We've got a university team that wants a new set of small league soccer robots, and we'd build them six a year to suit their pitch and control setup. Each player has to drive in any direction while facing any way, keep the ball while it reverses and turns, and kick both along the floor and over an opponent. The league sets the envelope: a 180 mm circle, 150 mm high with the cover on. No more than a fifth of the 43 mm, 46 g ball's diameter may lie inside the robot's outline, seen from above. Keep it under 2.8 kg ready to play.

They want 2 m/s in every direction, with grip and not the drives limiting acceleration. Both kicks should send the ball off at 8 m/s, the high one at about 45 degrees. A full kick every 15 seconds is fine, but it must manage six in a row at 5 second intervals. The pitch is indoor carpet with seams up to 2 mm high, and robots bump into each other all game. One charge has to last a ten-minute half, and a student must be able to swap the pack without tools. Anything dangerous stored inside must be below 60 V within 15 seconds of switching off.

The team keeps its marker cover and its 2.4 GHz XBee link. The cover takes two M4 screws, 144 mm apart and 13 mm behind the robot's centre, on seats 103 mm above the floor. Remember we're a small precision machine shop: no production tooling for six robots, and one technician assembles them with hand tools.

---

**1. What the rules and the pitch fix**

The hard limits are the 180 mm circle and the ball. A fifth of 43 mm lets 8.6 mm of ball inside the outline. At 2.5 kg the robot weighs 25 N, about 6 N per wheel if shared evenly. The load cases are wheel slip, a full kick with no ball, the chip blow and collisions. I take x to the right, y to the rear and z up from the floor, with the ball's mouth at the front.

**2. Four wheels, moved aside for the mouth**

Three wheels would save a drive, but one would sit at the rear centre, where the kicker's plungers need the length. Four wheels leave the centre line free.

Equal spacing at 45° fails at the front: the wheel gear would reach x = 33 mm, while the mouth's side block extends to 42.5 mm. At 57° from the mouth the gear stays at x = 45.8 mm and clears the right block's gear cover by 1.8 mm. The rear pair sits at 132°.

**3. Wheels that slide sideways smoothly**

Each wheel is 52 mm across its tyres and carries 20 small brass rollers with O-ring tyres on one spring-wire ring. Rolling from tyre to tyre drops the axle by 25 × (1 − cos 9°) = 0.3 mm. Twelve rollers would make that 0.85 mm. The base is 3 mm above the floor, so 2.7 mm remains at the low point. The wheel discs are turned to 46 mm, which leaves 26 − 23 − 0.3 = 2.7 mm under them as well. Discs of 48 mm would come down to 1.7 mm and could catch a seam when the wheel slides sideways.

**4. Drive torque beyond grip**

A flat 30 W motor of 55 mN m on the wheel directly would push with only 2.1 N. A 14-tooth steel pinion and a 70-tooth brass gear give 5:1 and about 0.25 N m, or 9.6 N at the floor. Even at a friction coefficient of 1, the wheel slips before the motor runs out unless it carries over 39% of the robot's weight.

At 867 rpm the rim runs at 2.36 m/s. That is also the robot's top speed in its worst direction, straight along one wheel's rolling direction.

The teeth are module 0.6. Fourteen teeth would be undercut, so the pinion is shifted by +0.3 and the gear by −0.3, which keeps the centres at 25.2 mm. The motor sits above the axle and inboard of its bracket. A 608 bearing carries the wheel on the bracket's own stub. An encoder on the motor's rear shaft measures speed.

**5. A frame closed at top and bottom**

A 4 mm aluminium base carries four milled brackets. A 3 mm tie plate on each side joins its two bracket heads, so a bump on a wheel isn't left to one bracket's foot. Two posts, 144 mm apart, carry the main board and, on threaded spacers above it, the cover's seats.

**6. The roller's height comes from the ball rule**

An 18 mm rubber roller spins the ball back against the robot. With its axis 39 mm high and 61 mm ahead of centre, 8.0 mm of ball lies inside the outline. One millimetre higher would make it 8.75 mm and break the rule. The roller touches the ball 35° above its centre, so its drag pulls the ball down and inward.

A 15 W motor lies low behind the roller and drives it at 2:1 through 19, 25 and 38 teeth. The gears lie inside the 10 mm right block, because the wheel leaves no room outside it. The roller turns at 10,000 rpm with 13 mN m, which is 1.4 N at its surface, three times the ball's weight.

**7. Two flat kickers under the roller**

Two round solenoids with the same 100 mm² of plunger steel would each be about 20 mm high. The upper axis would then sit at 35 mm, level with the roller. Flat plungers of 25 × 4 mm make each coil 12.8 mm high and put the axes at 11 and 24.2 mm. The upper striking face spans 19.2 to 26.2 mm, across the ball's centre height and 3.8 mm below the roller.

The estimated mean force is 140 N over 25 mm, or 3.5 J. Shared by 55 g of plunger and 46 g of ball, that gives √(2 × 3.5 / 0.101) = 8.3 m/s.

The lower plunger swings a hinged wedge through a 14 mm bronze link. A plunger striking the wedge directly would need a separate return for the wedge; the link brings it back with the plunger. The link leans up to 20°, so it also pushes the chip pusher upward. The guide's roof is therefore bedded with epoxy in the steel front plate.

With no ball, 16 mm of rubber must stop the plunger's ears within 8.5 mm, or the plunger's nose hits the guide. The squeeze is estimated at 7 mm, which leaves 1.5 mm, and has still to be tested.

**8. Stored energy and heat**

Two 2,200 µF capacitors at 249 V hold ½ × 0.0044 × 249² = 136 J. Refilling them in 5 s takes 27 W; the charger's 2.2 A at 14.8 V is 33 W at its input, so it must be shown to reach 84% efficiency.

A kick leaves about 115 J in 48 g of copper, a rise of 6 K. Six quick kicks add 37 K at most, so a coil must start below 33 °C to stay under its 70 °C cut-out. How warm a kick every 15 s, or 7.7 W, leaves the coil and the pack above must be worked out before release. Insulating pads lead the heat into the base and the battery deck.

**9. A battery that leaves by the back**

The four-cell 1,500 mAh pack lies over the kickers in a printed sleeve. It slides out between two uprights, under the capacitors, after one hook-and-loop strap and one plug are opened. Putting it on top of the boards would mean taking the cover off each time.

**Making six**

- Base, tie plates, deck, shelf, tail block and coil plates: laser-cut, then drilled where needed. The base also gets a milled well for the lower coil.
- Brackets, dribbler blocks, encoder mounts, plungers, pushers and wedge: milled.
- Wheels: turned, slotted on the mill, then finished on the lathe. Gears: turned and hobbed.
- Coil formers: milled phenolic halves, glued and wound.
- Battery sleeve and gear cover: printed PA12.
- Dribbler roller: NBR moulded on its shaft in a simple mould.
- Bought: motors, encoders, bearings, O-rings, springs, pins, capacitors, battery, radio and connectors.

**Assembly and service**

1. Wind the coils, build both solenoids between their plates, pin on the link and wedge, and screw the stack to the base.
2. Build the dribbler between its blocks, fit it, then push in the wedge's pivots.
3. Add the tail block, springs, deck and battery sleeve.
4. Build each drive and screw it down from below. Each wheel comes off again with one centre screw.
5. Fit the posts and ties, lead the motor ribbons up, then fit the kicker board, capacitors and main board.
6. Plug the motor ribbons in under the board and the encoder cables on top. Slide in the battery last.

**Check against the brief**

- 180 mm circle: met without the cover, about 178 mm. The team must still say whether its cover fits over the robot within 180 mm and 150 mm.
- 150 mm height: met without the cover, which has about 15 mm left. The red and black battery pair is cut to cross to its plug below 130 mm; with 35 mm more wire it would arch to about 157 mm. All else stays below about 135 mm.
- Ball inside the outline: met with the ball just touching the roller, 8.0 of 8.6 mm. The rubber may give less than 0.5 mm before the limit, so a ball held hard is to be tested.
- Mass: met, 2.5 of 2.8 kg with cables and cover.
- 2 m/s in every direction: met, 2.36 m/s at the worst heading.
- Grip before torque: met with the weight shared evenly; with over 39% of it on one wheel, to be tested on the carpet.
- 2 mm seams: to be tested. The base and the wheel discs both keep 2.7 mm free. The 1.8 mm roller bores on their 1.6 mm wire take 0.1 mm of that and the squeezed tyres some more.
- Cover seats: met, 103.2 mm high, 144 mm apart and 13 mm behind the centre. As drawn, the red battery wire crosses about 20 mm above the right seat. The pair must be led in front of that seat before the cover goes on, or the cover can pinch it and short the lithium pack. It is long enough for that.
- XBee link: met, its module plugs into the main board.
- Kick and chip at 8 m/s, 45° lift, ball holding: to be tested. If the kick's estimated force falls short, the coil plates need steel sides. The chip's speed and angle first need a sum with the wedge's mass and leverage.
- Six kicks at 5 s, then one every 15 s: to be tested.
- Ten-minute half: to be tested. The pack allows 9 A on average.
- Tool-free swap: the pack needs no tools, but this stays open until the team confirms that its cover leaves the rear open.
- Below 60 V within 15 s: to be tested. The board is meant to do it in 10 s.
- Collisions: missed until the battery pair is clipped clear of the rear right rotor. All else is to be tested.
- No production tooling: open, as the dribbler roller needs a simple mould. The shop must agree to it, or the roller be turned from rubber bonded to its shaft. Assembly by one technician with hand tools: to be tested, above all the press fits.

Weak spots: no steel joins the coil plates at the sides, so the field returns through air and costs force. The chip blow presses the pusher's guide with an estimated 600 N and relies on the epoxy bed, whose strength must be calculated before release. The battery pair passes the rear right motor's rotor at only about 2 mm. If a bump pushes it over, the rotor can wear through the insulation, short the lithium pack and start a fire. A printed clip on the battery sleeve must hold the pair out of the rotor's reach; its place has to be worked out, as the capacitor shelf leaves little room behind the pair.

**A loose battery pair**

The model that follows doesn't have the clip for the battery pair. Because of the fire, that holds up its release.

design.py (build123d, millimetres) builds the pieces and their assembly, and ends with product, the parts list, where each made piece names the folder of its shop programs. Its other words: bodies: what moves as one, the first standing still; joins: how the copies of a body hold; joints: a tree, each at 0 in the pose drawn; stops: copies that meet at the end of a range; loops: pins that close a linkage; couples: gears, screws, belts and cables; rolls: how it runs on the floor; springs: their two ends; cables: drawn only; order: each copy with the way it comes from, and how far; show: about six seconds of the product at work; along: threaded on before the wire is fixed; yearly: how many are made in a year; spec: the ratings, loads, sizes and flows of such a product; drives: what moves each axis; tools: tool points with their payload; tolerances: datums, sizes and fits that matter, by piece. Part 1 of 3:

FILE: design.py
"""Small size league soccer robot: four omni wheels, a dribbler, a straight kicker and a chip kicker. The mouth faces -y."""
import math

from build123d import *


# Base
CLEARANCE = 3
BASE_T = 4
BASE_TOP = CLEARANCE + BASE_T
BASE_R = 86
FRONT_Y = -72.5
MOUTH_HALF, MOUTH_BACK = 32.5, -44
BAY_R, BAY_W, BAY_CORNER = 67, 44, 8  # cut-outs for the wheels
WELL_W, WELL_FLOOR = 37, 1.2  # the chip coil lies in a well with a closed floor
DOWEL_D, DOWEL_L = 2, 8

# Wheels
FRONT_ANGLE = 57
REAR_ANGLE = 132
WHEEL_ANGLES = (FRONT_ANGLE, -FRONT_ANGLE, REAR_ANGLE, -REAR_ANGLE)
WHEEL_R = 80  # centre of the robot to the plane of the rollers
AXLE_Z = 26
WHEEL_D, WHEEL_W, WHEEL_EDGE = 46, 11, 0.8  # the disc stays as high above the carpet as the base
ROLLERS = 20
TYRE_BORE, TYRE_CORD = 7.5, 2
RING_R = AXLE_Z - TYRE_BORE / 2 - TYRE_CORD
RING_WIRE, RING_SWEEP, RING_GROOVE_W = 1.6, 358, 1.85
RING_PRELOAD = 15  # degrees that the ring is bent further than it sits, so that it grips the groove's floor at full speed
ROLLER_D, ROLLER_W, ROLLER_BORE = 9.4, 2.8, 1.8
SLOT_W, SLOT_END_R, NOTCH_END_R, FACE_SKIN = 3.2, 15.7, 17.3, 1
BEARING_BORE, BEARING_RACE, BEARING_D, BEARING_W = 8, 12.5, 22, 7  # 608 bearing
BEARING_Z, BEARING_SEAT, BEARING_MOUTH = -4, 21.99, 22.1  # an M7 seat; its mouth shrinks under the gear
CLIP_T, CLIP_GROOVE_D, CLIP_GROOVE_W = 1, 23, 1.1  # DIN 472 22 x 1
HUB_D, HUB_SHOULDER_D, HUB_END = 26, 28, -11.5
RECESS_D, RELIEF_D, RELIEF_H = 14, 19, 0.4
WASHER_D, WASHER_T = 11, 3
PRESS, LEAD_IN = 0.05, 0.3

# Wheel drive
MODULE, PINION_TEETH, GEAR_TEETH, SHIFT, BACKLASH = 0.6, 14, 70, 0.3, 0.05
GEAR_W = 4.5
CENTRES = MODULE * (PINION_TEETH + GEAR_TEETH) / 2
MOTOR_Z = AXLE_Z + CENTRES
MOTOR_R = 55  # centre of the robot to the motor's face
MOTOR_D, MOTOR_L, FLANGE_T, HALL_T = 43, 16, 4.5, 1.5
MOTOR_BOSS_D, MOTOR_PCD = 12, 22  # face of a 45 mm flat motor: three M3 on 22
MOTOR_HOLES = [(MOTOR_PCD / 2 * math.cos(math.radians(a)), MOTOR_PCD / 2 * math.sin(math.radians(a))) for a in (30, 150, 270)]
MOTOR_SHAFT_D, MOTOR_SHAFT_L, MOTOR_TAIL_L, SHAFT_FLAT = 4, 18, 24, 1.6
TAB_TOP = 23
PINION_Z, PINION_HUB_D, PINION_HUB_L, PINION_NECK_D, PINION_TEETH_Z = 3.4, 10, 4, 7, 9.6
PINION_L = MOTOR_SHAFT_L - PINION_Z  # set flush with the shaft's end
WEB_T, FOOT_T, HEAD_T = 3, 8, 7  # the bracket's foot and head
BRACKET_TOP = 77
FOOT_HALF, FOOT_TOP, WEB_HALF, WEB_LOW, WEB_HIGH, HEAD_HALF, HEAD_LOW = 10, 9, 14.5, 24, 33, 7, 42
BOSS_D, BOSS_TOP, NECK_D = 16, 11, 12
STUB_Z = WHEEL_R + BEARING_Z - MOTOR_R
STUB_L = 6.8
FOOT_SCREW_T, HEAD_SCREW_T = 6, 3.5

# Encoders. Each has a pilot in its mount, which is dowelled to the face that carries the motor
ENCODER_R, ENCODER_T, ENCODER_D, ENCODER_PILOT_D, ENCODER_PILOT_L = 29.5, 8, 22, 7, 1.5
ENCODER_PORT, ENCODER_SCREW_R, ENCODER_TURNS = 14, 7.5, (45, 135, 135, 45)
MOUNT_T, MOUNT_HALF, MOUNT_ARM_HALF, RISER_R, RISER_T = 2, 9, 4.5, 35, 3
MOUNT_ARM_LOW, MOUNT_ARM_TOP, BRIDGE_LOW, BRIDGE_TOP = 13, 28, 34.5, 38.5
MOUNT_SCREW_Z, MOUNT_DOWEL_D, MOUNT_DOWEL_ZS = 20.5, 2.5, (15.5, 25.5)
MOUNT_R = ENCODER_R - MOUNT_T

# Posts and boards
POST_X, POST_Y, POST_D, STUD_L, STUD_THREAD = 72, 13, 10, 17, 8
TIE_T, TIE_W = 3, 8
SPACER_D, SPACER_L, TOP_SPACER_L = 8, 5.6, 16
REST_D, REST_T = 6, 10.5  # nylon rests on the tie plates carry the board under its front plugs
BOARD_T = 1.6
BOARD_Z = BRACKET_TOP + TIE_T + SPACER_L
BOARD_TOP = BOARD_Z + BOARD_T
BOARD_HALF, BOARD_FRONT, BOARD_BACK, BOARD_CORNER = 78, -48, 47, 27
BOARD_REAR_CORNER = 5  # keeps the board inside the 178 mm circle
WIRE_HOLE, WIRE_HOLE_D = (-2.5, -23), 9
STANDOFFS, STANDOFF_L = ((-15, -43), (-2, 9.5)), 15
KICKER_Z = BOARD_Z - STANDOFF_L - BOARD_T
KICKER_TOP = KICKER_Z + BOARD_T
KICKER_HALF, KICKER_FRONT, KICKER_BACK = 20.5, -49, 28
CABLE_NOTCH, CABLE_NOTCH_W = (15, -35), 3.4  # the dribbler motor's cable passes the kicker board here
ENCODER_PLUGS = ((66.5, -26, 45), (-66.5, -26, -45), (73.5, 30, 90), (-73.5, 30, 90))
SENSOR_PLUGS = ((17.5, -44.5), (-24, -44.5))
PLUG_PITCH, PLUG_H = 2.5, 10  # JST XH
POWER_PLUG, POWER_PITCH, POWER_H, POWER_PEG, PLUG_HOLE_D = (73.5, -0.5), 5.7, 21, (-3.5, 5.6), 1.8  # Mega-Fit
SWITCH_AT, SWITCH_AXIS_H, SWITCH_BUSH_X, SWITCH_BUSH_L, SWITCH_THROW = (65.5, -13), 8, 4.5, 8, 12
SWITCH_LEG_X, SWITCH_LEG_PITCH, SWITCH_LEG_D, SWITCH_LEG_ROOT, SWITCH_HOLE_D = -11, 4.7, 1.2, 4, 1.5
RADIO_AT, RADIO_ROWS, RADIO_PITCH, RADIO_H, RADIO_PIN_D, RADIO_PIN_L = (-41.5, -2), 22, 2, 7.5, 0.6, 4  # XBee socket
CARD_AT, CARD_W, CARD_L, CARD_H, CARD_SCREW, CARD_HEADER_Y = (-4.5, 30), 30, 33, 5, (2.5, -12.5), 13
SERVICE_SOCKET, BUZZER_AT = (0, -40.5), (30, 40.5)
BUNDLE_PADS, BUNDLE_PAD_PITCH = (WIRE_HOLE[0], -13), 2
BUNDLE_SOCKET, BUNDLE_PITCH = (-4, -43), 1.5  # Pico-Lock
SPIN_SOCKET, CUT_OUT_SOCKET = (15.5, -30), (-16.8, -14.5)  # JST PH and GH
XT_W, XT_T, XT_PITCH, XT_L, XT_UPRIGHT_L, XT_PIN_Y = 10.2, 5.2, 5, 20, 17, 1.6  # XT30
CAN_PLUGS, COIL_PLUGS = ((8, 15), (-8, 15)), ((-17.6, -4.5), (17.6, -4.5))
RIBBON_W, RIBBON_T = 12, 0.3
RIBBON_OFFSETS = (-4, 4, 3, -3)
RIBBON_START = (MOTOR_R - FLANGE_T - HALL_T / 2, MOTOR_Z + TAB_TOP)
RIBBON_LOW, RIBBON_HIGH = 82.4, 84.6  # under the main board
FRONT_SOCKET_R, REAR_SOCKET = 68, (59, 46)  # the sockets' mouths, at the board's edges
FRONT_RIBBON = [(68, RIBBON_LOW), (71, 62), (79, 55), (85, 62), (77, RIBBON_HIGH), (FRONT_SOCKET_R, RIBBON_HIGH)]
REAR_RIBBON_R, REAR_LOOP = 76, [(57.3, 58.5, 84.5), (58.3, 61, 89.3), (58.8, 59, 93.3), (59, 55.3, 92.5), (59, 53.3, 88.5), (59, 50.5, 85.4)]

# Dribbler
BLOCK_T, BLOCK_BACK, BLOCK_TOP = 10, -49, 60
HEEL_BACK, HEEL_TOP, HEEL_RISE = -41, 31, 10
BLOCK_SCREW_YS, BLOCK_DOWEL_Y = (-63, -45), -69  # one screw each side of the horn's neck, which the block bridges
TOP_HOLE_Y, TAPE_W, TAPE_H, TAPE_T = -52, 7, 22, 0.2
DRIBBLER_Y, DRIBBLER_Z, DRIBBLER_D, DRIBBLER_L = -61, 39, 18, 61
GROOVES, GROOVE_FIRST, GROOVE_PITCH, GROOVE_W, GROOVE_DEPTH = 9, 3.6, 2.7, 1.3, 0.9
NOTCH_W, NOTCH_DEPTH = 3.6, 2.2
COLLAR_D, JOURNAL_D, SHAFT_END_D, SHAFT_END_X = 6, 5, 4.8, 50.5
END_FLAT, END_FLAT_L = 1.8, 6
SHAFT_D = 8  # inside the rubber
SMALL_RACE, SMALL_D, SMALL_W, SMALL_SEAT = 6.6, 10, 4, 9.99  # MR105 bearing
GEAR_FLOOR, SPUR_Z, SPUR_W = 5, 5.5, 3.5  # gears lie inside the right block
SPUR_MODULE, SPUR_PINION_TEETH, IDLER_TEETH, SPUR_TEETH, SPUR_BACKLASH, TRAIN_ANGLE = 0.4, 19, 25, 38, 0.04, 40
IDLER_REACH = SPUR_MODULE * (SPUR_TEETH + IDLER_TEETH) / 2
SPIN_REACH = IDLER_REACH + SPUR_MODULE * (IDLER_TEETH + SPUR_PINION_TEETH) / 2
IDLER_AT = (IDLER_REACH * math.sin(math.radians(TRAIN_ANGLE)), -IDLER_REACH * math.cos(math.radians(TRAIN_ANGLE)))
SPIN_AT = (SPIN_REACH * math.sin(math.radians(TRAIN_ANGLE)), -SPIN_REACH * math.cos(math.radians(TRAIN_ANGLE)))
SPIN_D, SPIN_L, SPIN_SHAFT_D, SPIN_BOSS_D, SPIN_BOSS_L, SPIN_SCREW_R, SPIN_TURN = 16, 28, 2, 6, 1, 5, 70
SPUR_HUB_D, SPUR_HUB_L, SPIN_FLAT = 6.4, 3, 0.8
SPUR_ROOM_D, IDLER_ROOM_D, SPUR_PINION_ROOM_D, SCREW_ROOM_W = 16.8, 12.2, 9.4, 5.4
IDLER_BORE, IDLER_RACE, IDLER_D, IDLER_W, IDLER_SEAT, IDLER_SHOULDER_D = 4, 5.6, 7, 2.5, 6.99, 6.3  # MR74 bearing
IDLER_Z = SPUR_Z + SPUR_W - IDLER_W
BUSH_D, BUSH_FLANGE_D, BUSH_FLANGE_T, BUSH_L, BUSH_SEAT_L = 3.99, 5.4, 0.6, 4, 1.8
COVER_T, COVER_PLAY, COVER_SCREWS = 1.5, 0.4, ((-52.8, 51), (-57.5, 17))
COVER_CORNERS = ((-71, 26), (-61, 13.5), (-42, 13.5), (-42, 30.5), (-49.5, 40), (-49.5, 55), (-58, 55), (-71, 47))
COVER_CLIPS = ((-54.5, 43, 0), (-62.5, 27.5, -45))  # hold the ball receiver's leads
BEAM_Y, BEAM_Z, SENSOR_SEAT = -68.5, 16, 5.5

# Kickers. At 250 V a coil's current rises to 175 A and falls to 75 A in the 6 ms of a stroke: 190 N at the peak, 140 N on average, 8 m/s on the ball
STROKE = 25
PLUNGER_W, PLUNGER_T, PLUNGER_Y = 25, 4, -3
PUSHER_W, TENON_L, TENON_CORNER, TENON_PLAY = 7, 13, 1.6, 0.1  # a pusher's end lies with its full section in a slot of the plunger
CROSS_PIN_D, CROSS_PIN_BORE, CROSS_PIN_L, CROSS_PIN_YS = 1.5, 0.9, 20, (3, 10)  # ISO 8750 coiled spring pins
FORMER_Y, FORMER_L, FORMER_PLAY, FORMER_WALL, CHEEK_T, SPIGOT_L, GUIDE_L, CHEEK_CORNER = -32.5, 36, 0.2, 0.8, 1.5, 7.5, 2, 0.8
WINDING_T = 3.4  # five layers of 0.65 over the enamel, and the tape
BORE_W, BORE_H = PLUNGER_W + 2 * FORMER_PLAY, PLUNGER_T + 2 * FORMER_PLAY
TUBE_W, TUBE_H = BORE_W + 2 * FORMER_WALL, BORE_H + 2 * FORMER_WALL
COIL_W, COIL_H, COIL_PAD_T = TUBE_W + 2 * WINDING_T, TUBE_H + 2 * WINDING_T, 0.4  # a pad on each flat insulates the winding and leads its heat to base or deck
CHIP_Z = CLEARANCE + WELL_FLOOR + COIL_PAD_T + COIL_H / 2
KICK_Z = CHIP_Z + COIL_H + COIL_PAD_T
CUT_OUT_Y, CUT_OUT_L, CUT_OUT_W, CUT_OUT_T = -30.5, 13.5, 5.4, 2.4
FRONT_YOKE_T, REAR_YOKE_T, YOKE_HALF, YOKE_SCREW_X, YOKE_PLAY = 6, 8, 24.5, 20.5, 0.25
YOKE_TOP, YOKE_BACK = KICK_Z + COIL_H / 2 + COIL_PAD_T, FORMER_Y + FORMER_L + REAR_YOKE_T
FRONT_SCREW_Y, REAR_SCREW_Y = FORMER_Y - FRONT_YOKE_T / 2, YOKE_BACK - REAR_YOKE_T / 2
# With no ball a plunger brings 4 J. Its ear squeezes 4 cm3 of rubber by 7 mm, and its nose then still has 1.5 mm to the guide
EAR_W, EAR_L, EAR_LOW, EAR_HIGH, EAR_ROOT = 43, 3, 3.5, 6.3, 1.6
BUFFERS, BUFFER_W, BUFFER_H, BUFFER_T, BUFFER_Z, BUFFER_SLOT_W, BUFFER_SLOT_H = 2, 44, 23.4, 8, 19, 27.4, 5.8
PAD_W, PAD_T, PAD_X = 17, 3, 13.5
EAR_Y = YOKE_BACK + BUFFERS * BUFFER_T + STROKE - PLUNGER_Y
PLUNGER_L = EAR_Y + EAR_L
EYE_W, EYE_L, EYE_Y = 17, 11, 47.5  # lightens the part of the plunger that never enters the coil
STRIKER_W, STRIKER_LOW, STRIKER_L, KICK_FACE_Y = 36, 5, 4, -62.5  # the face rests 2 mm behind the ball
PIVOT_Y, PIVOT_Z, PIVOT_D, PIVOT_L, PIVOT_SCREW_L = -63, 26.5, 2.5, 14, 8
WEDGE_HALF, ARM_T, ARM_W, WEDGE_L, BLADE_START, BLADE_LAND, LIP_LAND, WEDGE_REST = 32.3, 3, 6, 23, 12, 1.3, 0.5, 20  # lifts the ball at 45 degrees and 8 m/s
LUG_U, LUG_DEPTH, LUG_W, LUG_L, EYE_R = 19.5, 5.4, 7, 5, 2.2
LINK_L, LINK_W, LINK_T, LINK_PIN_D, LINK_PIN_L, FORK_GAP, FORK_DEPTH = 14, 4, 2.5, 2, 6, 2.7, 6  # rests 5 mm short of dead centre; the return pads give 1 mm
TONGUE_W, TONGUE_L, TONGUE_TOP = 6, 5, 1
HOOK_Y, HOOK_RISE, HOOK_SLEEVE_D, HOOK_SLEEVE_L, SPRING_D, SPRING_WIRE = PLUNGER_L + TONGUE_L / 2, 3.3, 3, 3, 4.4, 0.4
ANCHOR_Y, ANCHOR_D, ANCHOR_L, ANCHOR_GROOVE_D, ANCHOR_GROOVE_W = 81, 6, 23, 4.6, 1.5

# Capacitors
CAN_D, CAN_L, CAN_X, CAN_Y, CAN_TOP = 35, 55, 17.6, 68, 120
TERMINAL_X, TERMINAL_D, TERMINAL_H, BOOT_D, BOOT_L = 10, 3.4, 3, 4.4, 5.5
BAND_W, BAND_T, BAND_X, BAND_REACH, GIRTH_Z, GIRTH_HEAD_TURN = 3, 0.9, 12, 17.05, 89.5, 25

# Tail block, shelf and deck. The battery slides out to the rear between the block's two uprights, under the capacitors, which stay in place
SHELF_T, SHELF_R = 2, 17.8
SHELF_TOP = CAN_TOP - CAN_L
TAIL_Y, TAIL_T, TAIL_HALF, TAIL_TOP, UPRIGHT_W = PLUNGER_Y + PLUNGER_L + PAD_T, 8, 31, SHELF_TOP - SHELF_T, 8
TAIL_BACK, UPRIGHT_X = TAIL_Y + TAIL_T, TAIL_HALF - UPRIGHT_W / 2
TAIL_SCREW_X, TAIL_SLOT_W, TAIL_WEB_LOW, TAIL_WEB_TOP = 14, 7, 17.6, 21.6
DECK_T, DECK_HALF, DECK_FRONT, DECK_EAR_HALF, DECK_SCREW_X = 1.5, 15, -35, 22.5, 18.3
DECK_TOP = YOKE_TOP + DECK_T

# Battery
BATTERY_W, BATTERY_L, BATTERY_H, BATTERY_BACK = 24, 106, 26, 77
BOX_WALL, BOX_PLAY, BOX_HEADROOM, BOX_BACK, BOX_EAR_T, BOX_EAR_W, BOX_FLANGE_T = 1, 0.5, 0.6, 76, 1.5, 8, 2
BOX_MOUTH_L, BOX_MOUTH_WALL, BOX_LEAD_IN = 4, 2, 1.2
BATTERY_FRONT, BATTERY_Z = BATTERY_BACK - BATTERY_L, DECK_TOP + BOX_WALL
CUSHION_W, CUSHION_T, CUSHION_SQUEEZE = 22, 4, 1.2
CUSHION_Y = BATTERY_FRONT + CUSHION_SQUEEZE - CUSHION_T
BATTERY_PLUG, BATTERY_LEAD_X = (18, 58, 54.5), 1
STRAP_W, STRAP_T, STRAP_Z = 12, 1, 41
CABLE_CLIP, SPIN_CABLE_D = (11.5, -34.5, 54), 2.5  # keeps the dribbler motor's cable from the wheel motor's rotor
PILLAR_X, PILLAR_Y, PILLAR_Z = 16.6, REAR_SCREW_Y, DECK_TOP + BOX_EAR_T
PILLAR_L = KICKER_Z - PILLAR_Z

UP, DOWN = (0, 0, 1), (0, 0, -1)
ON = (Align.CENTER, Align.CENTER, Align.MIN)
UNDER = (Align.CENTER, Align.CENTER, Align.MAX)
PITCH = {2: 0.4, 2.5: 0.45, 3: 0.5, 4: 0.7}
CORE = {2: 1.6, 2.5: 2.05, 3: 2.5, 4: 3.3}
CLEAR = {2: 2.2, 2.5: 2.7, 3: 3.2, 4: 4.3}
SINK = {2: 4.5, 2.5: 5.6, 3: 6.8, 4: 9}  # ISO 10642


# Places

def module(angle, r=0, z=0, t=0):
    """A place on a wheel's radius: x along the rim, y up, z outward."""
    return Rot(0, 0, angle) * Rot(90, 0, 0) * Pos(t, z, r)


def spot(angle, r, t=0):
    p = module(angle, r, 0, t).position
    return (p.X, p.Y)


def across(x, y=DRIBBLER_Y, z=DRIBBLER_Z):
    """A place whose z runs along the dribbler's axis, with y up."""
    return Plane(origin=(x, y, z), x_dir=(0, 1, 0), z_dir=(1, 0, 0)).location


def facing(at, way):
    return Plane(origin=at, z_dir=way).location


def roller_place(k):
    return Rot(0, 0, 360 / ROLLERS * k) * Pos(RING_R, 0, 0) * Rot(90, 0, 0)


# Holes

def tapped(at, along, m, length, through=False):
    return {"at": at, "along": along, "d": CORE[m], "depth": length + (0 if through else 2 * PITCH[m]), "tap": m, "tap_depth": length, "through": through}


def plain(at, along, d, depth, through=True):
    return {"at": at, "along": along, "d": d, "depth": depth, "through": through}


def sunk(at, along, m, depth):
    return {**plain(at, along, CLEAR[m], depth), "countersink": SINK[m]}


def reamed(at, along, d, length, through=False):
    return {"at": at, "along": along, "d": round(d - 0.2, 1), "depth": length, "ream": d, "through": through}


def led_in(hole):
    return {**hole, "countersink": round(hole.get("ream", hole["d"]) + 2 * LEAD_IN, 2)}


def drill(holes):
    """Takes the holes out of the part that is being built."""
    for h in holes:
        with Locations(facing(h["at"], h["along"])):
            Cylinder(h.get("ream", h["d"]) / 2, h["depth"], align=ON, mode=Mode.SUBTRACT)
            if "tap" in h:
                Cylinder(h["tap"] / 2, h["tap_depth"], align=ON, mode=Mode.SUBTRACT)
            if "countersink" in h:
                Cone(h["countersink"] / 2, h["d"] / 2, (h["countersink"] - h["d"]) / 2, align=ON, mode=Mode.SUBTRACT)


def disc(d, z0, z1, mode=Mode.ADD, at=(0, 0)):
    with Locations((*at, z0)):
        Cylinder(d / 2, z1 - z0, align=ON, mode=mode)


def rims(part, d):
    """The round edges of that diameter, from the lowest up."""
    return part.edges().filter_by(GeomType.CIRCLE).filter_by(lambda e: abs(e.radius - d / 2) < 1e-3).sort_by(Axis.Z)


def gear_outline(m, teeth, shift, backlash):
    """Involute teeth of 20 degrees, the first on +x."""
    angle = math.radians(20)
    pitch_r = m * teeth / 2
    base_r, tip_r, root_r = pitch_r * math.cos(angle), pitch_r + m * (1 + shift), pitch_r - m * (1.25 - shift)
    involute = lambda r: math.tan(math.acos(base_r / r)) - math.acos(base_r / r) if r > base_r else 0
    half = lambda r: (m * (math.pi / 2 + 2 * shift * math.tan(angle)) - backlash) / (2 * pitch_r) + involute(pitch_r) - involute(r)
    point = lambda r, a: (r * math.cos(a), r * math.sin(a))
    radii, step, edges = (root_r, (root_r + tip_r) / 2, tip_r), 2 * math.pi / teeth, []
    for k in range(teeth):
        rising, falling = ([point(r, k * step + side * half(r)) for r in radii] for side in (-1, 1))
        edges += [Edge.make_three_point_arc(*rising), Edge.make_line(rising[2], falling[2]), Edge.make_three_point_arc(*falling[::-1]),
                  Edge.make_line(falling[0], point(root_r, (k + 1) * step - half(root_r)))]
    return Face(Wire(edges))


# Chassis

BLOCK_X = MOUTH_HALF + BLOCK_T / 2
BRACKET_SCREWS = [spot(a, MOTOR_R + FOOT_T / 2, t) for a in WHEEL_ANGLES for t in (-FOOT_SCREW_T, FOOT_SCREW_T)]
BLOCK_SCREWS = [(s * BLOCK_X, y) for s in (1, -1) for y in BLOCK_SCREW_YS]
FRONT_YOKE_SCREWS, REAR_YOKE_SCREWS = ([(s * YOKE_SCREW_X, y) for s in (1, -1)] for y in (FRONT_SCREW_Y, REAR_SCREW_Y))
TAIL_SCREWS = [(s * TAIL_SCREW_X, TAIL_Y + TAIL_T / 2) for s in (1, -1)]
BASE_SCREWS = [*BRACKET_SCREWS, *BLOCK_SCREWS, *FRONT_YOKE_SCREWS, (0, ANCHOR_Y)]
POSTS = [(POST_X, POST_Y), (-POST_X, POST_Y)]
PILLARS = [(PILLAR_X, PILLAR_Y), (-PILLAR_X, PILLAR_Y)]
DOWELS = [spot(a, MOTOR_R + FOOT_T / 2) for a in WHEEL_ANGLES] + [(s * BLOCK_X, BLOCK_DOWEL_Y) for s in (1, -1)]
BASE_HOLES = [*[sunk((*p, 0), UP, 3, BASE_T) for p in BASE_SCREWS], *[sunk((*p, 0), UP, 4, BASE_T) for p in (*POSTS, *REAR_YOKE_SCREWS, *TAIL_SCREWS)],
              *[reamed((*p, BASE_T), DOWN, DOWEL_D - 0.02, BASE_T, True) for p in DOWELS]]


def base_outline():
    with BuildSketch() as s:
        Circle(BASE_R)
        with Locations((0, FRONT_Y)):
            Rectangle(2 * BASE_R, BASE_R, align=(Align.CENTER, Align.MAX), mode=Mode.SUBTRACT)
        with Locations((0, MOUTH_BACK)):
            Rectangle(2 * MOUTH_HALF, BASE_R, align=(Align.CENTER, Align.MAX), mode=Mode.SUBTRACT)
        with Locations(*[Rot(0, 0, a) * Pos(0, -BAY_R) for a in WHEEL_ANGLES]):
            Rectangle(BAY_W, BASE_R, align=(Align.CENTER, Align.MAX), mode=Mode.SUBTRACT)
        in_bay = lambda v: abs(math.hypot(v.X, v.Y) - math.hypot(BAY_R, BAY_W / 2)) < 1e-3
        fillet([v for v in s.vertices() if v.Y > FRONT_Y + 1 and not in_bay(v)], 1.5)
        fillet([v for v in s.vertices() if in_bay(v)], BAY_CORNER)
    return s.sketch


def well_outline():
    with BuildSketch() as s:
        with Locations((0, FORMER_Y + FORMER_L / 2)):
            RectangleRounded(WELL_W, FORMER_L + 0.6, 2)
    return s.sketch


def make_base_plate():
    with BuildPart() as p:
        extrude(base_outline(), BASE_T)
        extrude(Pos(0, 0, WELL_FLOOR) * well_outline(), BASE_T, UP, mode=Mode.SUBTRACT)
        drill(BASE_HOLES)
    return p.part


TIE_R = MOTOR_R + HEAD_T / 2
TIE_SCREWS = [spot(a, TIE_R, t) for a in (FRONT_ANGLE, REAR_ANGLE) for t in (-HEAD_SCREW_T, HEAD_SCREW_T)]
BOARD_RESTS = [spot(s * FRONT_ANGLE, TIE_R, s * REST_T) for s in (1, -1)]


def tie_outline():
    half_angle = (REAR_ANGLE - FRONT_ANGLE) / 2
    elbow = spot(FRONT_ANGLE + half_angle, TIE_R / math.cos(math.radians(half_angle)))
    with BuildSketch() as s:
        for end in (TIE_SCREWS[0], TIE_SCREWS[3]):
            SlotCenterPoint((Vector(end) + Vector(elbow)) / 2, end, TIE_W)
        Polygon(spot(FRONT_ANGLE, TIE_R, 28), elbow, spot(REAR_ANGLE, TIE_R, -26), align=None)
        with Locations(POSTS[0]):
            Circle(POST_D / 2 + 0.5)
        with Locations(*TIE_SCREWS):
            Circle(3.4 / 2, mode=Mode.SUBTRACT)
        with Locations(POSTS[0]):
            Circle(4.4 / 2, mode=Mode.SUBTRACT)
    return s.sketch


def make_tie_plate():
    with BuildPart() as p:
        extrude(tie_outline(), TIE_T)
    return p.part


POST_L = BRACKET_TOP - BASE_TOP
POST_HOLE = tapped((0, 0, 0), UP, 4, 10)


def make_post():
    with BuildPart() as p:
        disc(POST_D, 0, POST_L)
        chamfer(rims(p, POST_D), 0.4)
        disc(4, POST_L, POST_L + STUD_L)
        chamfer(rims(p, 4)[-1], 0.5)
        drill([POST_HOLE])
    return p.part


def sleeve(d, bore, length, edge=0):
    with BuildPart() as p:
        disc(d, 0, length)
        if edge:
            chamfer(rims(p, d), edge)
        disc(bore, 0, length, Mode.SUBTRACT)
    return p.part


def make_board_spacer():
    return sleeve(SPACER_D, CLEAR[4], SPACER_L, 0.3)


def make_top_spacer():
    return sleeve(SPACER_D, 4, TOP_SPACER_L, 0.3)


def make_board_rest():
    with BuildPart() as p:
        disc(REST_D, -SPACER_L, 0)
        chamfer(rims(p, REST_D)[-1], 0.3)
    return p.part


ANCHOR_GROOVES = [z + HOOK_RISE - BASE_TOP for z in (CHIP_Z, KICK_Z)]
ANCHOR_HOLE = tapped((0, 0, 0), UP, 3, 7)


def make_spring_post():
    with BuildPart() as p:
        disc(ANCHOR_D, 0, ANCHOR_L)
        chamfer(rims(p, ANCHOR_D), 0.3)
        with BuildSketch(Plane.XZ):
            with Locations(*[(ANCHOR_GROOVE_D / 2, z) for z in ANCHOR_GROOVES]):
                Rectangle(2, ANCHOR_GROOVE_W, align=(Align.MIN, Align.CENTER))  # seats for the springs' hooks
        revolve(axis=Axis.Z, mode=Mode.SUBTRACT)
        drill([ANCHOR_HOLE])
    return p.part


TAIL_H, LEDGE_H = TAIL_TOP - BASE_TOP, YOKE_TOP - BASE_TOP
SHELF_SCREWS, DECK_SCREWS = ([(s * x, TAIL_Y + TAIL_T / 2) for s in (1, -1)] for x in (UPRIGHT_X, DECK_SCREW_X))
TAIL_HOLES = [*[tapped((x, 0, TAIL_T / 2), (0, 1, 0), 4, 9.5) for x, _ in TAIL_SCREWS], *[tapped((x, LEDGE_H, TAIL_T / 2), (0, -1, 0), 3, 7.5) for x, _ in DECK_SCREWS],
              *[tapped((x, TAIL_H, TAIL_T / 2), (0, -1, 0), 2.5, 7) for x, _ in SHELF_SCREWS], *[tapped((x, STRAP_Z - BASE_TOP, 0), UP, 3, TAIL_T, True) for x, _ in SHELF_SCREWS]]
SHELF_HOLES = [sunk((*p, SHELF_T), DOWN, 2.5, SHELF_T) for p in SHELF_SCREWS]


def tail_outline():
    with BuildSketch() as s:
        Rectangle(2 * TAIL_HALF, TAIL_H, align=(Align.CENTER, Align.MIN))
        with Locations((0, LEDGE_H)):
            RectangleRounded(2 * (TAIL_HALF - UPRIGHT_W), TAIL_H, 0.4, align=(Align.CENTER, Align.MIN), mode=Mode.SUBTRACT)
        for z, side in ((TAIL_WEB_LOW, Align.MAX), (TAIL_WEB_TOP, Align.MIN)):
            with Locations((0, z - BASE_TOP)):
                RectangleRounded(TAIL_SLOT_W, LEDGE_H, 0.4, align=(Align.CENTER, side), mode=Mode.SUBTRACT)  # the springs pass through
    return s.sketch


def make_tail_block():
    with BuildPart() as p:
        extrude(tail_outline(), TAIL_T)
        drill(TAIL_HOLES)
    return p.part


def shelf_outline():
    with BuildSketch() as s:
        SlotCenterPoint((0, CAN_Y), (CAN_X, CAN_Y), 2 * SHELF_R)
        with Locations((0, CAN_Y)):
            with GridLocations(2 * BAND_X, 2 * (BAND_REACH + 1), 2, 2):
                Rectangle(BAND_W + 0.8, 2, mode=Mode.SUBTRACT)  # keep the cable ties in place
    return s.sketch


def make_shelf():
    with BuildPart() as p:
        extrude(shelf_outline(), SHELF_T)
        drill(SHELF_HOLES)
    return p.part


def deck_outline():
    """Carries the battery, ties the rear coil plate to the tail block, and takes the kick coil's heat away from under the pack."""
    with BuildSketch() as s:
        with Locations((0, DECK_FRONT)):
            Rectangle(2 * DECK_HALF, TAIL_BACK - DECK_FRONT, align=(Align.CENTER, Align.MIN))
        with Locations((0, PILLAR_Y), (0, TAIL_Y + TAIL_T / 2)):
            Rectangle(2 * DECK_EAR_HALF, TAIL_T)
        fillet(s.vertices(), 1.5)
        with Locations(*PILLARS, *DECK_SCREWS):
            Circle(3.4 / 2, mode=Mode.SUBTRACT)
    return s.sketch


def make_battery_deck():
    with BuildPart() as p:
        extrude(deck_outline(), DECK_T)
    return p.part


# Drive modules

FOOT_Y, HEAD_Y = BASE_TOP - AXLE_Z, BRACKET_TOP - AXLE_Z
STUB_D = BEARING_BORE - 0.01
STUB_HOLE = tapped((0, 0, STUB_Z + STUB_L), DOWN, 4, 10.5)
BRACKET_FACE_HOLES = [sunk((x, CENTRES + y, WEB_T), DOWN, 3, WEB_T) for x, y in MOTOR_HOLES]
BRACKET_EDGE_HOLES = [*[tapped((t, FOOT_Y, FOOT_T / 2), (0, 1, 0), 3, 7) for t in (-FOOT_SCREW_T, FOOT_SCREW_T)],
                      led_in(reamed((0, FOOT_Y, FOOT_T / 2), (0, 1, 0), DOWEL_D + 0.02, 5.5)),
                      *[tapped((t, HEAD_Y, HEAD_T / 2), (0, -1, 0), 3, 6) for t in (-HEAD_SCREW_T, HEAD_SCREW_T)]]

BRACKET_MOUNT_HOLE = tapped((0, MOUNT_SCREW_Z - AXLE_Z, 0), UP, 3, 6)


def dowel_hole(at, along, d, length):
    """A blind reamed hole with a lead-in, and the drilled end under it."""
    return [led_in(plain(at, along, d, length, False)), plain(at, along, MOUNT_DOWEL_D - 0.2, length + 0.8, False)]


BRACKET_DOWEL_HOLES = [dowel_hole((0, z - AXLE_Z, 0), UP, MOUNT_DOWEL_D - 0.02, DOWEL_L / 2) for z in MOUNT_DOWEL_ZS]


def bracket_outline():
    side = [(FOOT_HALF, FOOT_Y), (FOOT_HALF, FOOT_TOP + 1), (WEB_HALF, WEB_LOW), (WEB_HALF, WEB_HIGH), (HEAD_HALF, HEAD_LOW + 2), (HEAD_HALF, HEAD_Y)]
    with BuildSketch() as s:
        Polygon(*side, *[(-x, y) for x, y in reversed(side)], align=None)
        fillet([v for v in s.vertices() if FOOT_Y + 1 < v.Y < HEAD_Y - 1], 10)
    return s.sketch


def make_motor_bracket():
    with BuildPart() as p:
        extrude(bracket_outline(), FOOT_T)
        with Locations((0, FOOT_TOP, WEB_T)):
            Box(2 * WEB_HALF + 2, HEAD_LOW - FOOT_TOP, FOOT_T, align=(Align.CENTER, Align.MIN, Align.MIN), mode=Mode.SUBTRACT)
        with Locations((0, HEAD_LOW, HEAD_T)):
            Box(2 * WEB_HALF, HEAD_Y, FOOT_T, align=(Align.CENTER, Align.MIN, Align.MIN), mode=Mode.SUBTRACT)
        disc(BOSS_D, FOOT_T, BOSS_TOP)
        disc(NECK_D, BOSS_TOP, STUB_Z)
        disc(STUB_D, STUB_Z, STUB_Z + STUB_L)  # seat of the 608 bearing
        chamfer(rims(p, STUB_D)[-1], 0.4)
        drill([led_in(plain((0, CENTRES, 0), UP, MOTOR_BOSS_D + 0.02, WEB_T)), STUB_HOLE, *BRACKET_FACE_HOLES, *BRACKET_EDGE_HOLES])
        drill([BRACKET_MOUNT_HOLE, *sum(BRACKET_DOWEL_HOLES, [])])
    return p.part


def make_motor_stator():
    with BuildPart() as p:
        disc(MOTOR_D, -FLANGE_T, 0)
        chamfer(rims(p, MOTOR_D)[-1], 0.4)
        disc(MOTOR_BOSS_D, 0, WEB_T)
        disc(MOTOR_D - 8, 2 - MOTOR_L, -FLANGE_T)
        disc(MOTOR_SHAFT_D + 0.06, -MOTOR_L, WEB_T, Mode.SUBTRACT)
        drill([plain((x, y, 0), DOWN, 3, 4.2) for x, y in MOTOR_HOLES])
    return p.part


def make_motor_hall_board():
    with BuildPart() as p:
        with BuildSketch(Plane.XY.offset(-FLANGE_T - HALL_T)):
            Circle(MOTOR_D / 2 - 0.5)
            Rectangle(RIBBON_W + 8, TAB_TOP, align=(Align.CENTER, Align.MIN))
            Circle(MOTOR_D / 2 - 4, mode=Mode.SUBTRACT)
        extrude(amount=HALL_T)
    return p.part


def make_motor_rotor():
    with BuildPart() as p:
        disc(MOTOR_D - 0.2, -MOTOR_L, -FLANGE_T - HALL_T - 0.5)
        fillet(rims(p, MOTOR_D - 0.2)[0], 1)
        disc(MOTOR_D - 7, 1.6 - MOTOR_L, 0, Mode.SUBTRACT)
        disc(MOTOR_SHAFT_D - 0.01, -MOTOR_TAIL_L, MOTOR_SHAFT_L)
        ends = rims(p, MOTOR_SHAFT_D - 0.01)
        chamfer([ends[0], ends[-1]], LEAD_IN)
        with Locations((-SHAFT_FLAT, 0, PINION_Z)):
            Box(1, MOTOR_SHAFT_D, PINION_HUB_L + 1, align=(Align.MAX, Align.CENTER, Align.MIN), mode=Mode.SUBTRACT)
    return p.part


PINION_SET_HOLE = tapped((0, PINION_HUB_D / 2, PINION_HUB_L / 2), (0, -1, 0), 2.5, PINION_HUB_D / 2 - 1, True)


def make_pinion():
    with BuildPart() as p:
        disc(PINION_HUB_D, 0, PINION_HUB_L)
        chamfer(rims(p, PINION_HUB_D)[0], 0.3)
        disc(PINION_NECK_D, PINION_HUB_L, PINION_TEETH_Z)
        extrude(Pos(0, 0, PINION_TEETH_Z) * gear_outline(MODULE, PINION_TEETH, SHIFT, BACKLASH), PINION_L - PINION_TEETH_Z, UP)
        drill([led_in(plain((0, 0, 0), UP, MOTOR_SHAFT_D, PINION_L)), PINION_SET_HOLE])
    return p.part


def spur(m, teeth, shift, backlash, width, bore):
    with BuildPart() as p:
        extrude(gear_outline(m, teeth, shift, backlash), width, UP)
        disc(bore, 0, width, Mode.SUBTRACT)
        chamfer(rims(p, bore), 0.3)
    return p.part


def make_wheel_gear():
    return spur(MODULE, GEAR_TEETH, -SHIFT, BACKLASH, GEAR_W, HUB_D)


def make_wheel_body():
    with BuildPart() as p:
        disc(WHEEL_D, -WHEEL_W / 2, WHEEL_W / 2)
        chamfer(rims(p, WHEEL_D), WHEEL_EDGE)
        disc(HUB_SHOULDER_D, HUB_END + GEAR_W, -WHEEL_W / 2)
        disc(HUB_D + PRESS, HUB_END, HUB_END + GEAR_W)
        chamfer(rims(p, HUB_D + PRESS)[0], 0.4)
        disc(BEARING_SEAT, HUB_END, BEARING_Z + BEARING_W, Mode.SUBTRACT)  # seat of the 608 bearing
        disc(BEARING_MOUTH, HUB_END, BEARING_Z, Mode.SUBTRACT)
        chamfer(rims(p, BEARING_MOUTH)[0], 0.4)
        disc(CLIP_GROOVE_D, BEARING_Z - CLIP_GROOVE_W, BEARING_Z, Mode.SUBTRACT)
        disc(RELIEF_D, 0, BEARING_Z + BEARING_W + RELIEF_H, Mode.SUBTRACT)
        disc(RECESS_D, 0, WHEEL_W / 2, Mode.SUBTRACT)
        with BuildSketch(Plane.XZ):
            with Locations((RING_R - RING_WIRE / 2, 0)):
                Rectangle(WHEEL_D, RING_GROOVE_W, align=(Align.MIN, Align.CENTER))
        revolve(axis=Axis.Z, mode=Mode.SUBTRACT)
        for end_r, depth in ((SLOT_END_R, WHEEL_W - FACE_SKIN), (NOTCH_END_R, WHEEL_W)):
            with BuildSketch(Plane.XY.offset(-WHEEL_W / 2)):
                with PolarLocations(end_r + 5, ROLLERS):
                    SlotCenterToCenter(10, SLOT_W)
            extrude(amount=depth, mode=Mode.SUBTRACT)
    return p.part


def make_rim_roller():
    with BuildPart() as p:
        disc(ROLLER_D, -ROLLER_W / 2, ROLLER_W / 2)
        Torus((TYRE_BORE + TYRE_CORD) / 2, TYRE_CORD / 2, mode=Mode.SUBTRACT)  # seat of the O-ring
        disc(ROLLER_BORE, -ROLLER_W / 2, ROLLER_W / 2, Mode.SUBTRACT)
    return p.part


def make_roller_tyre():
    with BuildPart() as p:
        Torus((TYRE_BORE + TYRE_CORD) / 2, TYRE_CORD / 2)
    return p.part


def make_ring_axle():
    with BuildPart() as p:
        with BuildSketch(Plane.XZ):
            with Locations((RING_R, 0)):
                Circle(RING_WIRE / 2)
        revolve(axis=Axis.Z, revolution_arc=RING_SWEEP)
    return p.part


def make_hub_washer():
    with BuildPart() as p:
        disc(WASHER_D, 0, WASHER_T)
        chamfer(rims(p, WASHER_D)[-1], 0.4)
        drill([sunk((0, 0, WASHER_T), DOWN, 4, WASHER_T)])
    return p.part


def make_retaining_ring():
    with BuildPart() as p:
        with BuildSketch():
            Circle(CLIP_GROOVE_D / 2)
            with Locations((0.5, 0)):
                Circle(9.7, mode=Mode.SUBTRACT)
            with Locations((8.8, 3.6), (8.8, -3.6)):
                Circle(1.9)
                Circle(0.9, mode=Mode.SUBTRACT)
            Rectangle(CLIP_GROOVE_D, 3.8, align=(Align.MIN, Align.CENTER), mode=Mode.SUBTRACT)
        extrude(amount=CLIP_T)
    return p.part


def make_wheel_bearing_inner():
    return sleeve(BEARING_RACE, BEARING_BORE, BEARING_W)


def make_wheel_bearing_outer():
    return sleeve(BEARING_D, BEARING_RACE + 0.1, BEARING_W, 0.3)


MOUNT_L, RISER_Z = MOTOR_R - MOUNT_R, RISER_R - MOUNT_R
MOUNT_HOLES = [(ENCODER_SCREW_R * math.cos(math.radians(a)), ENCODER_SCREW_R * math.sin(math.radians(a))) for a in (45, 135, 225, 315)]
MOUNT_HOLE_D = 2.4
MOUNT_SCREW_HOLE = sunk((0, MOUNT_SCREW_Z - MOTOR_Z, RISER_Z), UP, 3, MOUNT_L - RISER_Z)
MOUNT_DOWEL_HOLES = [dowel_hole((0, z - MOTOR_Z, MOUNT_L), DOWN, MOUNT_DOWEL_D + 0.02, DOWEL_L / 2 + 0.6) for z in MOUNT_DOWEL_ZS]


def mount_outline():
    side = [(MOUNT_ARM_HALF, MOUNT_ARM_LOW - MOTOR_Z), (MOUNT_ARM_HALF, -MOUNT_HALF - 6), (MOUNT_HALF, 1 - MOUNT_HALF), (MOUNT_HALF, MOUNT_HALF)]
    with BuildSketch() as s:
        Polygon(*side, *[(-x, y) for x, y in reversed(side)], align=None)
        fillet([v for v in s.vertices() if abs(v.Y - side[1][1]) < 1e-3], 6)
        fillet([v for v in s.vertices() if v.X ** 2 > MOUNT_HALF ** 2 - 1e-3], 3.5)
    return s.sketch


def make_encoder_mount():
    """The origin is on the motor's axis. The arm passes under the rotor, the riser behind it, and the bridge under the encoder."""
    with BuildPart() as p:
        extrude(mount_outline(), MOUNT_L)
        for height, z in ((MOUNT_ARM_TOP, RISER_Z + RISER_T), (BRIDGE_TOP, MOUNT_T)):
            with Locations((0, height - MOTOR_Z, z)):
                Box(2 * MOUNT_HALF, MOTOR_Z, MOUNT_L, align=(Align.CENTER, Align.MIN, Align.MIN), mode=Mode.SUBTRACT)
        with Locations((0, BRIDGE_LOW - MOTOR_Z, 0)):
            Box(2 * MOUNT_HALF, MOTOR_Z, RISER_Z, align=(Align.CENTER, Align.MAX, Align.MIN), mode=Mode.SUBTRACT)
        drill([led_in(plain((0, 0, MOUNT_T), DOWN, ENCODER_PILOT_D + 0.02, MOUNT_T)), *[plain((x, y, 0), UP, MOUNT_HOLE_D, MOUNT_T) for x, y in MOUNT_HOLES]])
        drill([MOUNT_SCREW_HOLE, *sum(MOUNT_DOWEL_HOLES, [])])
    return p.part


def make_encoder_case():
    with BuildPart() as p:
        with BuildSketch():
            Circle(ENCODER_D / 2)
            Rectangle(ENCODER_PORT, 9, align=(Align.MIN, Align.CENTER))
        extrude(amount=ENCODER_T)
        disc(ENCODER_PILOT_D, -ENCODER_PILOT_L, 0)
        disc(12, 1, ENCODER_T - 1, Mode.SUBTRACT)
        disc(MOTOR_SHAFT_D + 1, -ENCODER_PILOT_L, ENCODER_T, Mode.SUBTRACT)
        drill([plain((0, s * ENCODER_SCREW_R, 0), UP, 2, 5) for s in (1, -1)])
    return p.part


def make_encoder_disc():
    with BuildPart() as p:
        disc(7, 1.5, ENCODER_T - 1.5)
        disc(11, 3, 3.6)
        disc(MOTOR_SHAFT_D - 0.03, 0, ENCODER_T, Mode.SUBTRACT)
    return p.part


def ribbon(route, radius):
    """A motor's flat cable, from its tab to the socket under the main board."""
    with BuildPart() as p:
        with BuildLine(Plane.ZY) as path:
            FilletPolyline(RIBBON_START, (RIBBON_START[0], RIBBON_LOW), *route, radius=radius)
        with BuildSketch(Plane(origin=path.line @ 0, x_dir=(1, 0, 0), z_dir=path.line % 0)):
            Rectangle(RIBBON_W, RIBBON_T)
        sweep(path=path.line)
    return p.part


def make_front_motor_ribbon():
    return ribbon(FRONT_RIBBON, 4.5)


def rear_ribbon():
    """Leaves the motor along its radius, and twists in its loop so that it meets the board's rear edge squarely."""
    place = module(REAR_ANGLE, t=RIBBON_OFFSETS[2])
    straight = place * ribbon([(REAR_RIBBON_R, RIBBON_LOW)], 3.5)
    path = Spline((place * Pos(0, RIBBON_LOW, REAR_RIBBON_R)).position, *REAR_LOOP, (*REAR_SOCKET, RIBBON_HIGH),
                  tangents=[(*spot(REAR_ANGLE, 1), 0), (0, -1, 0)], tangent_scalars=(1, 1))
    with BuildPart() as p:
        for k in range(13):
            along, twist = path % (k / 12), math.radians(REAR_ANGLE - 180) * max(0, 1 - k / 9)
            across_it = Vector(math.cos(twist), math.sin(twist), 0)
            with BuildSketch(Plane(origin=path @ (k / 12), x_dir=across_it - along * across_it.dot(along), z_dir=along)):
                Rectangle(RIBBON_W, RIBBON_T)
        loft()
        add(straight)
    return p.part


def make_rear_motor_ribbon():
    return rear_ribbon()


def make_left_rear_motor_ribbon():
    return mirror(rear_ribbon(), Plane.YZ)


# Dribbler. A block's origin is on the roller's axis, in its inner face.

def on_block(y, z):
    return (y - DRIBBLER_Y, z - DRIBBLER_Z)


def block_outline():
    corners = [(FRONT_Y, BASE_TOP), (HEEL_BACK, BASE_TOP), (HEEL_BACK, HEEL_TOP), (BLOCK_BACK, HEEL_TOP + HEEL_RISE), (BLOCK_BACK, BLOCK_TOP), (FRONT_Y, BLOCK_TOP)]
    with BuildSketch() as s:
        Polygon(*[on_block(*c) for c in corners], align=None)
        fillet(s.vertices().sort_by_distance((*on_block(*corners[3]), 0))[0], 6)
    return s.sketch


PIVOT_AT, BEAM_AT = on_block(PIVOT_Y, PIVOT_Z), on_block(BEAM_Y, BEAM_Z)
SPIN_SHAFT = Pos(*SPIN_AT, 0) * Rot(0, 0, TRAIN_ANGLE - 90 + 5 * 360 / SPUR_PINION_TEETH)  # the pinion's set screw looks along the gear room
SPIN_SCREWS = [(SPIN_AT[0] + s * SPIN_SCREW_R * math.cos(math.radians(SPIN_TURN)), SPIN_AT[1] + s * SPIN_SCREW_R * math.sin(math.radians(SPIN_TURN))) for s in (1, -1)]
COVER_HOLES = [tapped((*on_block(*at), BLOCK_T), DOWN, 2, 5.5) for at in COVER_SCREWS]
LENS_D, SENSOR_D = 3.1, 4


def block_edge_holes(side):
    holes = [*[tapped((*on_block(y, BASE_TOP), side * BLOCK_T / 2), (0, 1, 0), 3, 7) for y in BLOCK_SCREW_YS],
             led_in(reamed((*on_block(BLOCK_DOWEL_Y, BASE_TOP), side * BLOCK_T / 2), (0, 1, 0), DOWEL_D + 0.02, 5))]
    if side > 0:
        return holes + [tapped((*on_block(TOP_HOLE_Y, BLOCK_TOP), BLOCK_T / 2), (0, -1, 0), 2, 3)]
    return holes + [tapped((*on_block(FRONT_Y, PIVOT_Z), -BLOCK_T / 2), (1, 0, 0), 2, PIVOT_Y - FRONT_Y - 0.4)]

def block_features(side):
    """What both blocks have; side is 1 on the right and -1 on the left."""
    inward, outward = (0, 0, -side), (0, 0, side)
    extrude(block_outline(), BLOCK_T, outward)
    drill([led_in(plain((0, 0, 0), outward, SMALL_SEAT, SMALL_W)), plain((0, 0, 0), outward, SMALL_D - 2, GEAR_FLOOR),  # seat of the MR105 bearing
           led_in(plain((*PIVOT_AT, side * BLOCK_T), inward, PIVOT_D - 0.02 * side, BLOCK_T)), plain((*BEAM_AT, 0), outward, LENS_D, BLOCK_T),
           plain((*BEAM_AT, side * BLOCK_T), inward, SENSOR_D, BLOCK_T - SENSOR_SEAT), *block_edge_holes(side)])


def make_left_block():
    with BuildPart() as p:
        block_features(-1)
    return p.part


def gear_room():
    with BuildSketch() as s:
        Circle(SPUR_ROOM_D / 2)
        with Locations(IDLER_AT):
            Circle(IDLER_ROOM_D / 2)
        with Locations(SPIN_AT):
            Circle(SPUR_PINION_ROOM_D / 2)
            SlotCenterToCenter(2 * SPIN_SCREW_R, SCREW_ROOM_W, rotation=SPIN_TURN)
    return s.sketch


def make_right_block():
    with BuildPart() as p:
        block_features(1)
        extrude(Pos(0, 0, GEAR_FLOOR) * gear_room(), BLOCK_T, UP, mode=Mode.SUBTRACT)
        disc(IDLER_RACE, GEAR_FLOOR, IDLER_Z, at=IDLER_AT)  # bears the inner ring of the MR74 bearing
        drill([led_in(plain((*SPIN_AT, 0), UP, SPIN_BOSS_D + 0.02, SPIN_BOSS_L + 0.2)), plain((*SPIN_AT, 0), UP, SPIN_SHAFT_D + 1, GEAR_FLOOR),
               plain((*IDLER_AT, IDLER_Z), DOWN, IDLER_BORE + 0.02, BUSH_SEAT_L), tapped((*IDLER_AT, GEAR_FLOOR), DOWN, 2, GEAR_FLOOR, True),
               *[sunk((*at, GEAR_FLOOR), DOWN, 2, GEAR_FLOOR) for at in SPIN_SCREWS], *COVER_HOLES])
    return p.part


def make_gear_cover():
    """Shuts the gear room, keeps the right pivot pin in, and carries the ball receiver's leads past the shaft's end."""
    hub_end = SPUR_Z + SPUR_W + SPUR_HUB_L + COVER_PLAY - BLOCK_T
    with BuildPart() as p:
        with BuildSketch() as s:
            Polygon(*[on_block(*c) for c in COVER_CORNERS], align=None)
            fillet(s.vertices(), 2)
        extrude(amount=COVER_T)
        disc(SPUR_HUB_D + 2 * COVER_PLAY + 2, 0, hub_end + 1, at=SPIN_AT)
        chamfer(rims(p, SPUR_HUB_D + 2 * COVER_PLAY + 2)[-1], 0.5)
        disc(SPUR_HUB_D + 2 * COVER_PLAY, 0, hub_end, Mode.SUBTRACT, SPIN_AT)
        with Locations(*[Pos(*on_block(y, z), COVER_T) * Rot(0, 0, turn) for y, z, turn in COVER_CLIPS]):
            Box(5, 3, 2.3, align=ON)
            Box(3, 3, 1.5, align=ON, mode=Mode.SUBTRACT)
            Box(1.1, 3, 2.3, align=ON, mode=Mode.SUBTRACT)
        drill([plain((0, 0, 0), UP, JOURNAL_D + 2 * COVER_PLAY, COVER_T), plain((*IDLER_AT, 0), UP, 4.4, COVER_T), *[sunk((*on_block(*at), COVER_T), DOWN, 2, COVER_T) for at in COVER_SCREWS]])
    return p.part


def make_block_tape():
    with BuildPart() as p:
        Box(TAPE_W, TAPE_T, TAPE_H, align=(Align.CENTER, Align.MAX, Align.MIN))
    return p.part


SHAFT_HALF = MOUTH_HALF - 0.05


def make_dribbler_shaft():
    with BuildPart() as p:
        disc(SHAFT_D, -DRIBBLER_L / 2, DRIBBLER_L / 2)
        disc(COLLAR_D, -SHAFT_HALF, SHAFT_HALF)
        disc(JOURNAL_D, -MOUTH_HALF - SMALL_W, MOUTH_HALF + SPUR_Z + SPUR_W)
        disc(SHAFT_END_D, 0, SHAFT_END_X)
        chamfer([rims(p, JOURNAL_D)[0], rims(p, SHAFT_END_D)[-1]], 0.3)
        with Locations((0, END_FLAT, SHAFT_END_X)):
            Box(SHAFT_END_D, 1, END_FLAT_L, align=(Align.CENTER, Align.MIN, Align.MAX), mode=Mode.SUBTRACT)
    return p.part


def make_dribbler_roller():
    with BuildPart() as p:
        disc(DRIBBLER_D, -DRIBBLER_L / 2, DRIBBLER_L / 2)
        fillet(rims(p, DRIBBLER_D), 0.5)
        disc(SHAFT_D, -DRIBBLER_L / 2, DRIBBLER_L / 2, Mode.SUBTRACT)
        grooves = [(s * (GROOVE_FIRST + k * GROOVE_PITCH), GROOVE_W, GROOVE_DEPTH) for s in (1, -1) for k in range(GROOVES)]
        with BuildSketch(Plane.XZ):
            for z, w, depth in [(0, NOTCH_W, NOTCH_DEPTH), *grooves]:
                r = DRIBBLER_D / 2
                Polygon((r, z - w / 2), (r, z + w / 2), (r - depth, z + 0.15), (r - depth, z - 0.15), align=None)
        revolve(axis=Axis.Z, mode=Mode.SUBTRACT)
    return p.part


SPUR_BORE = JOURNAL_D - 0.03  # an H7 bore, pressed on the shaft's h6 seat
SPUR_SET_HOLE = tapped((0, SPUR_HUB_D / 2, SPUR_W + SPUR_HUB_L / 2), (0, -1, 0), 2, SPUR_HUB_D, True)


def make_dribbler_gear():
    """It is pressed on until its hub meets the bearing's inner ring."""
    with BuildPart() as p:
        extrude(gear_outline(SPUR_MODULE, SPUR_TEETH, 0, SPUR_BACKLASH), SPUR_W, UP)
        disc(SPUR_HUB_D, SMALL_W - SPUR_Z, 0)
        drill([led_in(plain((0, 0, SMALL_W - SPUR_Z), UP, SPUR_BORE, SPUR_Z + SPUR_W - SMALL_W))])
    return p.part


def make_idler_gear():
    with BuildPart() as p:
        extrude(gear_outline(SPUR_MODULE, IDLER_TEETH, 0, SPUR_BACKLASH), SPUR_W, UP)
        drill([plain((0, 0, 0), UP, IDLER_SHOULDER_D, SPUR_W), led_in(plain((0, 0, SPUR_W), DOWN, IDLER_SEAT, IDLER_W))])  # seat of the MR74 bearing
    return p.part


def make_idler_bearing_inner():
    return sleeve(IDLER_RACE, IDLER_BORE, IDLER_W)


def make_idler_bearing_outer():
    return sleeve(IDLER_D, IDLER_RACE + 0.1, IDLER_W, 0.15)


def make_dribbler_pinion():
    with BuildPart() as p:
        extrude(gear_outline(SPUR_MODULE, SPUR_PINION_TEETH, 0, SPUR_BACKLASH), SPUR_W, UP)
        disc(SPUR_HUB_D, SPUR_W, SPUR_W + SPUR_HUB_L)
        disc(SPIN_SHAFT_D, 0, SPUR_W + SPUR_HUB_L, Mode.SUBTRACT)
        drill([SPUR_SET_HOLE])
    return p.part


def make_idler_bush():
    with BuildPart() as p:
        disc(BUSH_D, 0, BUSH_L)
        chamfer(rims(p, BUSH_D)[0], 0.2)
        disc(BUSH_FLANGE_D, BUSH_L, BUSH_L + BUSH_FLANGE_T)
        disc(CLEAR[2], 0, BUSH_L + BUSH_FLANGE_T, Mode.SUBTRACT)
    return p.part


def make_dribbler_motor():
    with BuildPart() as p:
        disc(SPIN_D, -SPIN_L, 0)
        chamfer(rims(p, SPIN_D), 0.4)
        disc(SPIN_BOSS_D, 0, SPIN_BOSS_L)
        disc(SPIN_SHAFT_D + 0.06, 3 - SPIN_L, SPIN_BOSS_L, Mode.SUBTRACT)
        disc(7, 5 - SPIN_L, -5, Mode.SUBTRACT)
        drill([plain((s * SPIN_SCREW_R, 0, 0), DOWN, 2, 4) for s in (1, -1)])
    return p.part


def make_dribbler_rotor():
    with BuildPart() as p:
        disc(SPIN_SHAFT_D - 0.01, 3.2 - SPIN_L, SPUR_Z + SPUR_W + SPUR_HUB_L)
        with Locations((0, SPIN_FLAT, SPUR_Z + SPUR_W)):
            Box(SPIN_SHAFT_D, 1, SPUR_HUB_L, align=(Align.CENTER, Align.MIN, Align.MIN), mode=Mode.SUBTRACT)
        disc(6.4, 5.1 - SPIN_L, -5.1)
    return p.part


def make_dribbler_bearing_inner():
    return sleeve(SMALL_RACE, JOURNAL_D, SMALL_W)


def make_dribbler_bearing_outer():
    return sleeve(SMALL_D, SMALL_RACE + 0.1, SMALL_W, 0.2)


EMITTER_TAIL, RECEIVER_TAIL = 15, 4


def sensor(tail, sleeve_d):
    """A 3 mm diode that looks along -z, with its leads in a sleeve."""
    with BuildPart() as p:
        disc(3, -4.5, 0)
        fillet(rims(p, 3)[0], 1.3)
        disc(3.8, 0, tail)
        if sleeve_d:
            disc(sleeve_d, BLOCK_T - SENSOR_SEAT + 0.2, tail)
            fillet(rims(p, sleeve_d), 1)
    return p.part


def make_ball_emitter():
    return sensor(EMITTER_TAIL, 6)


def make_ball_receiver():
    return sensor(RECEIVER_TAIL, 0)


# Kickers. Plungers and pushers have their origin on the axis, at the plunger's nose.

CHEEK_YS = (0, FORMER_L - CHEEK_T)
FORMER_LANDS = ((-FRONT_YOKE_T, FRONT_YOKE_T), (CHEEK_T, FORMER_L - 2 * CHEEK_T), (FORMER_L, SPIGOT_L))  # front spigot, winding and rear spigot
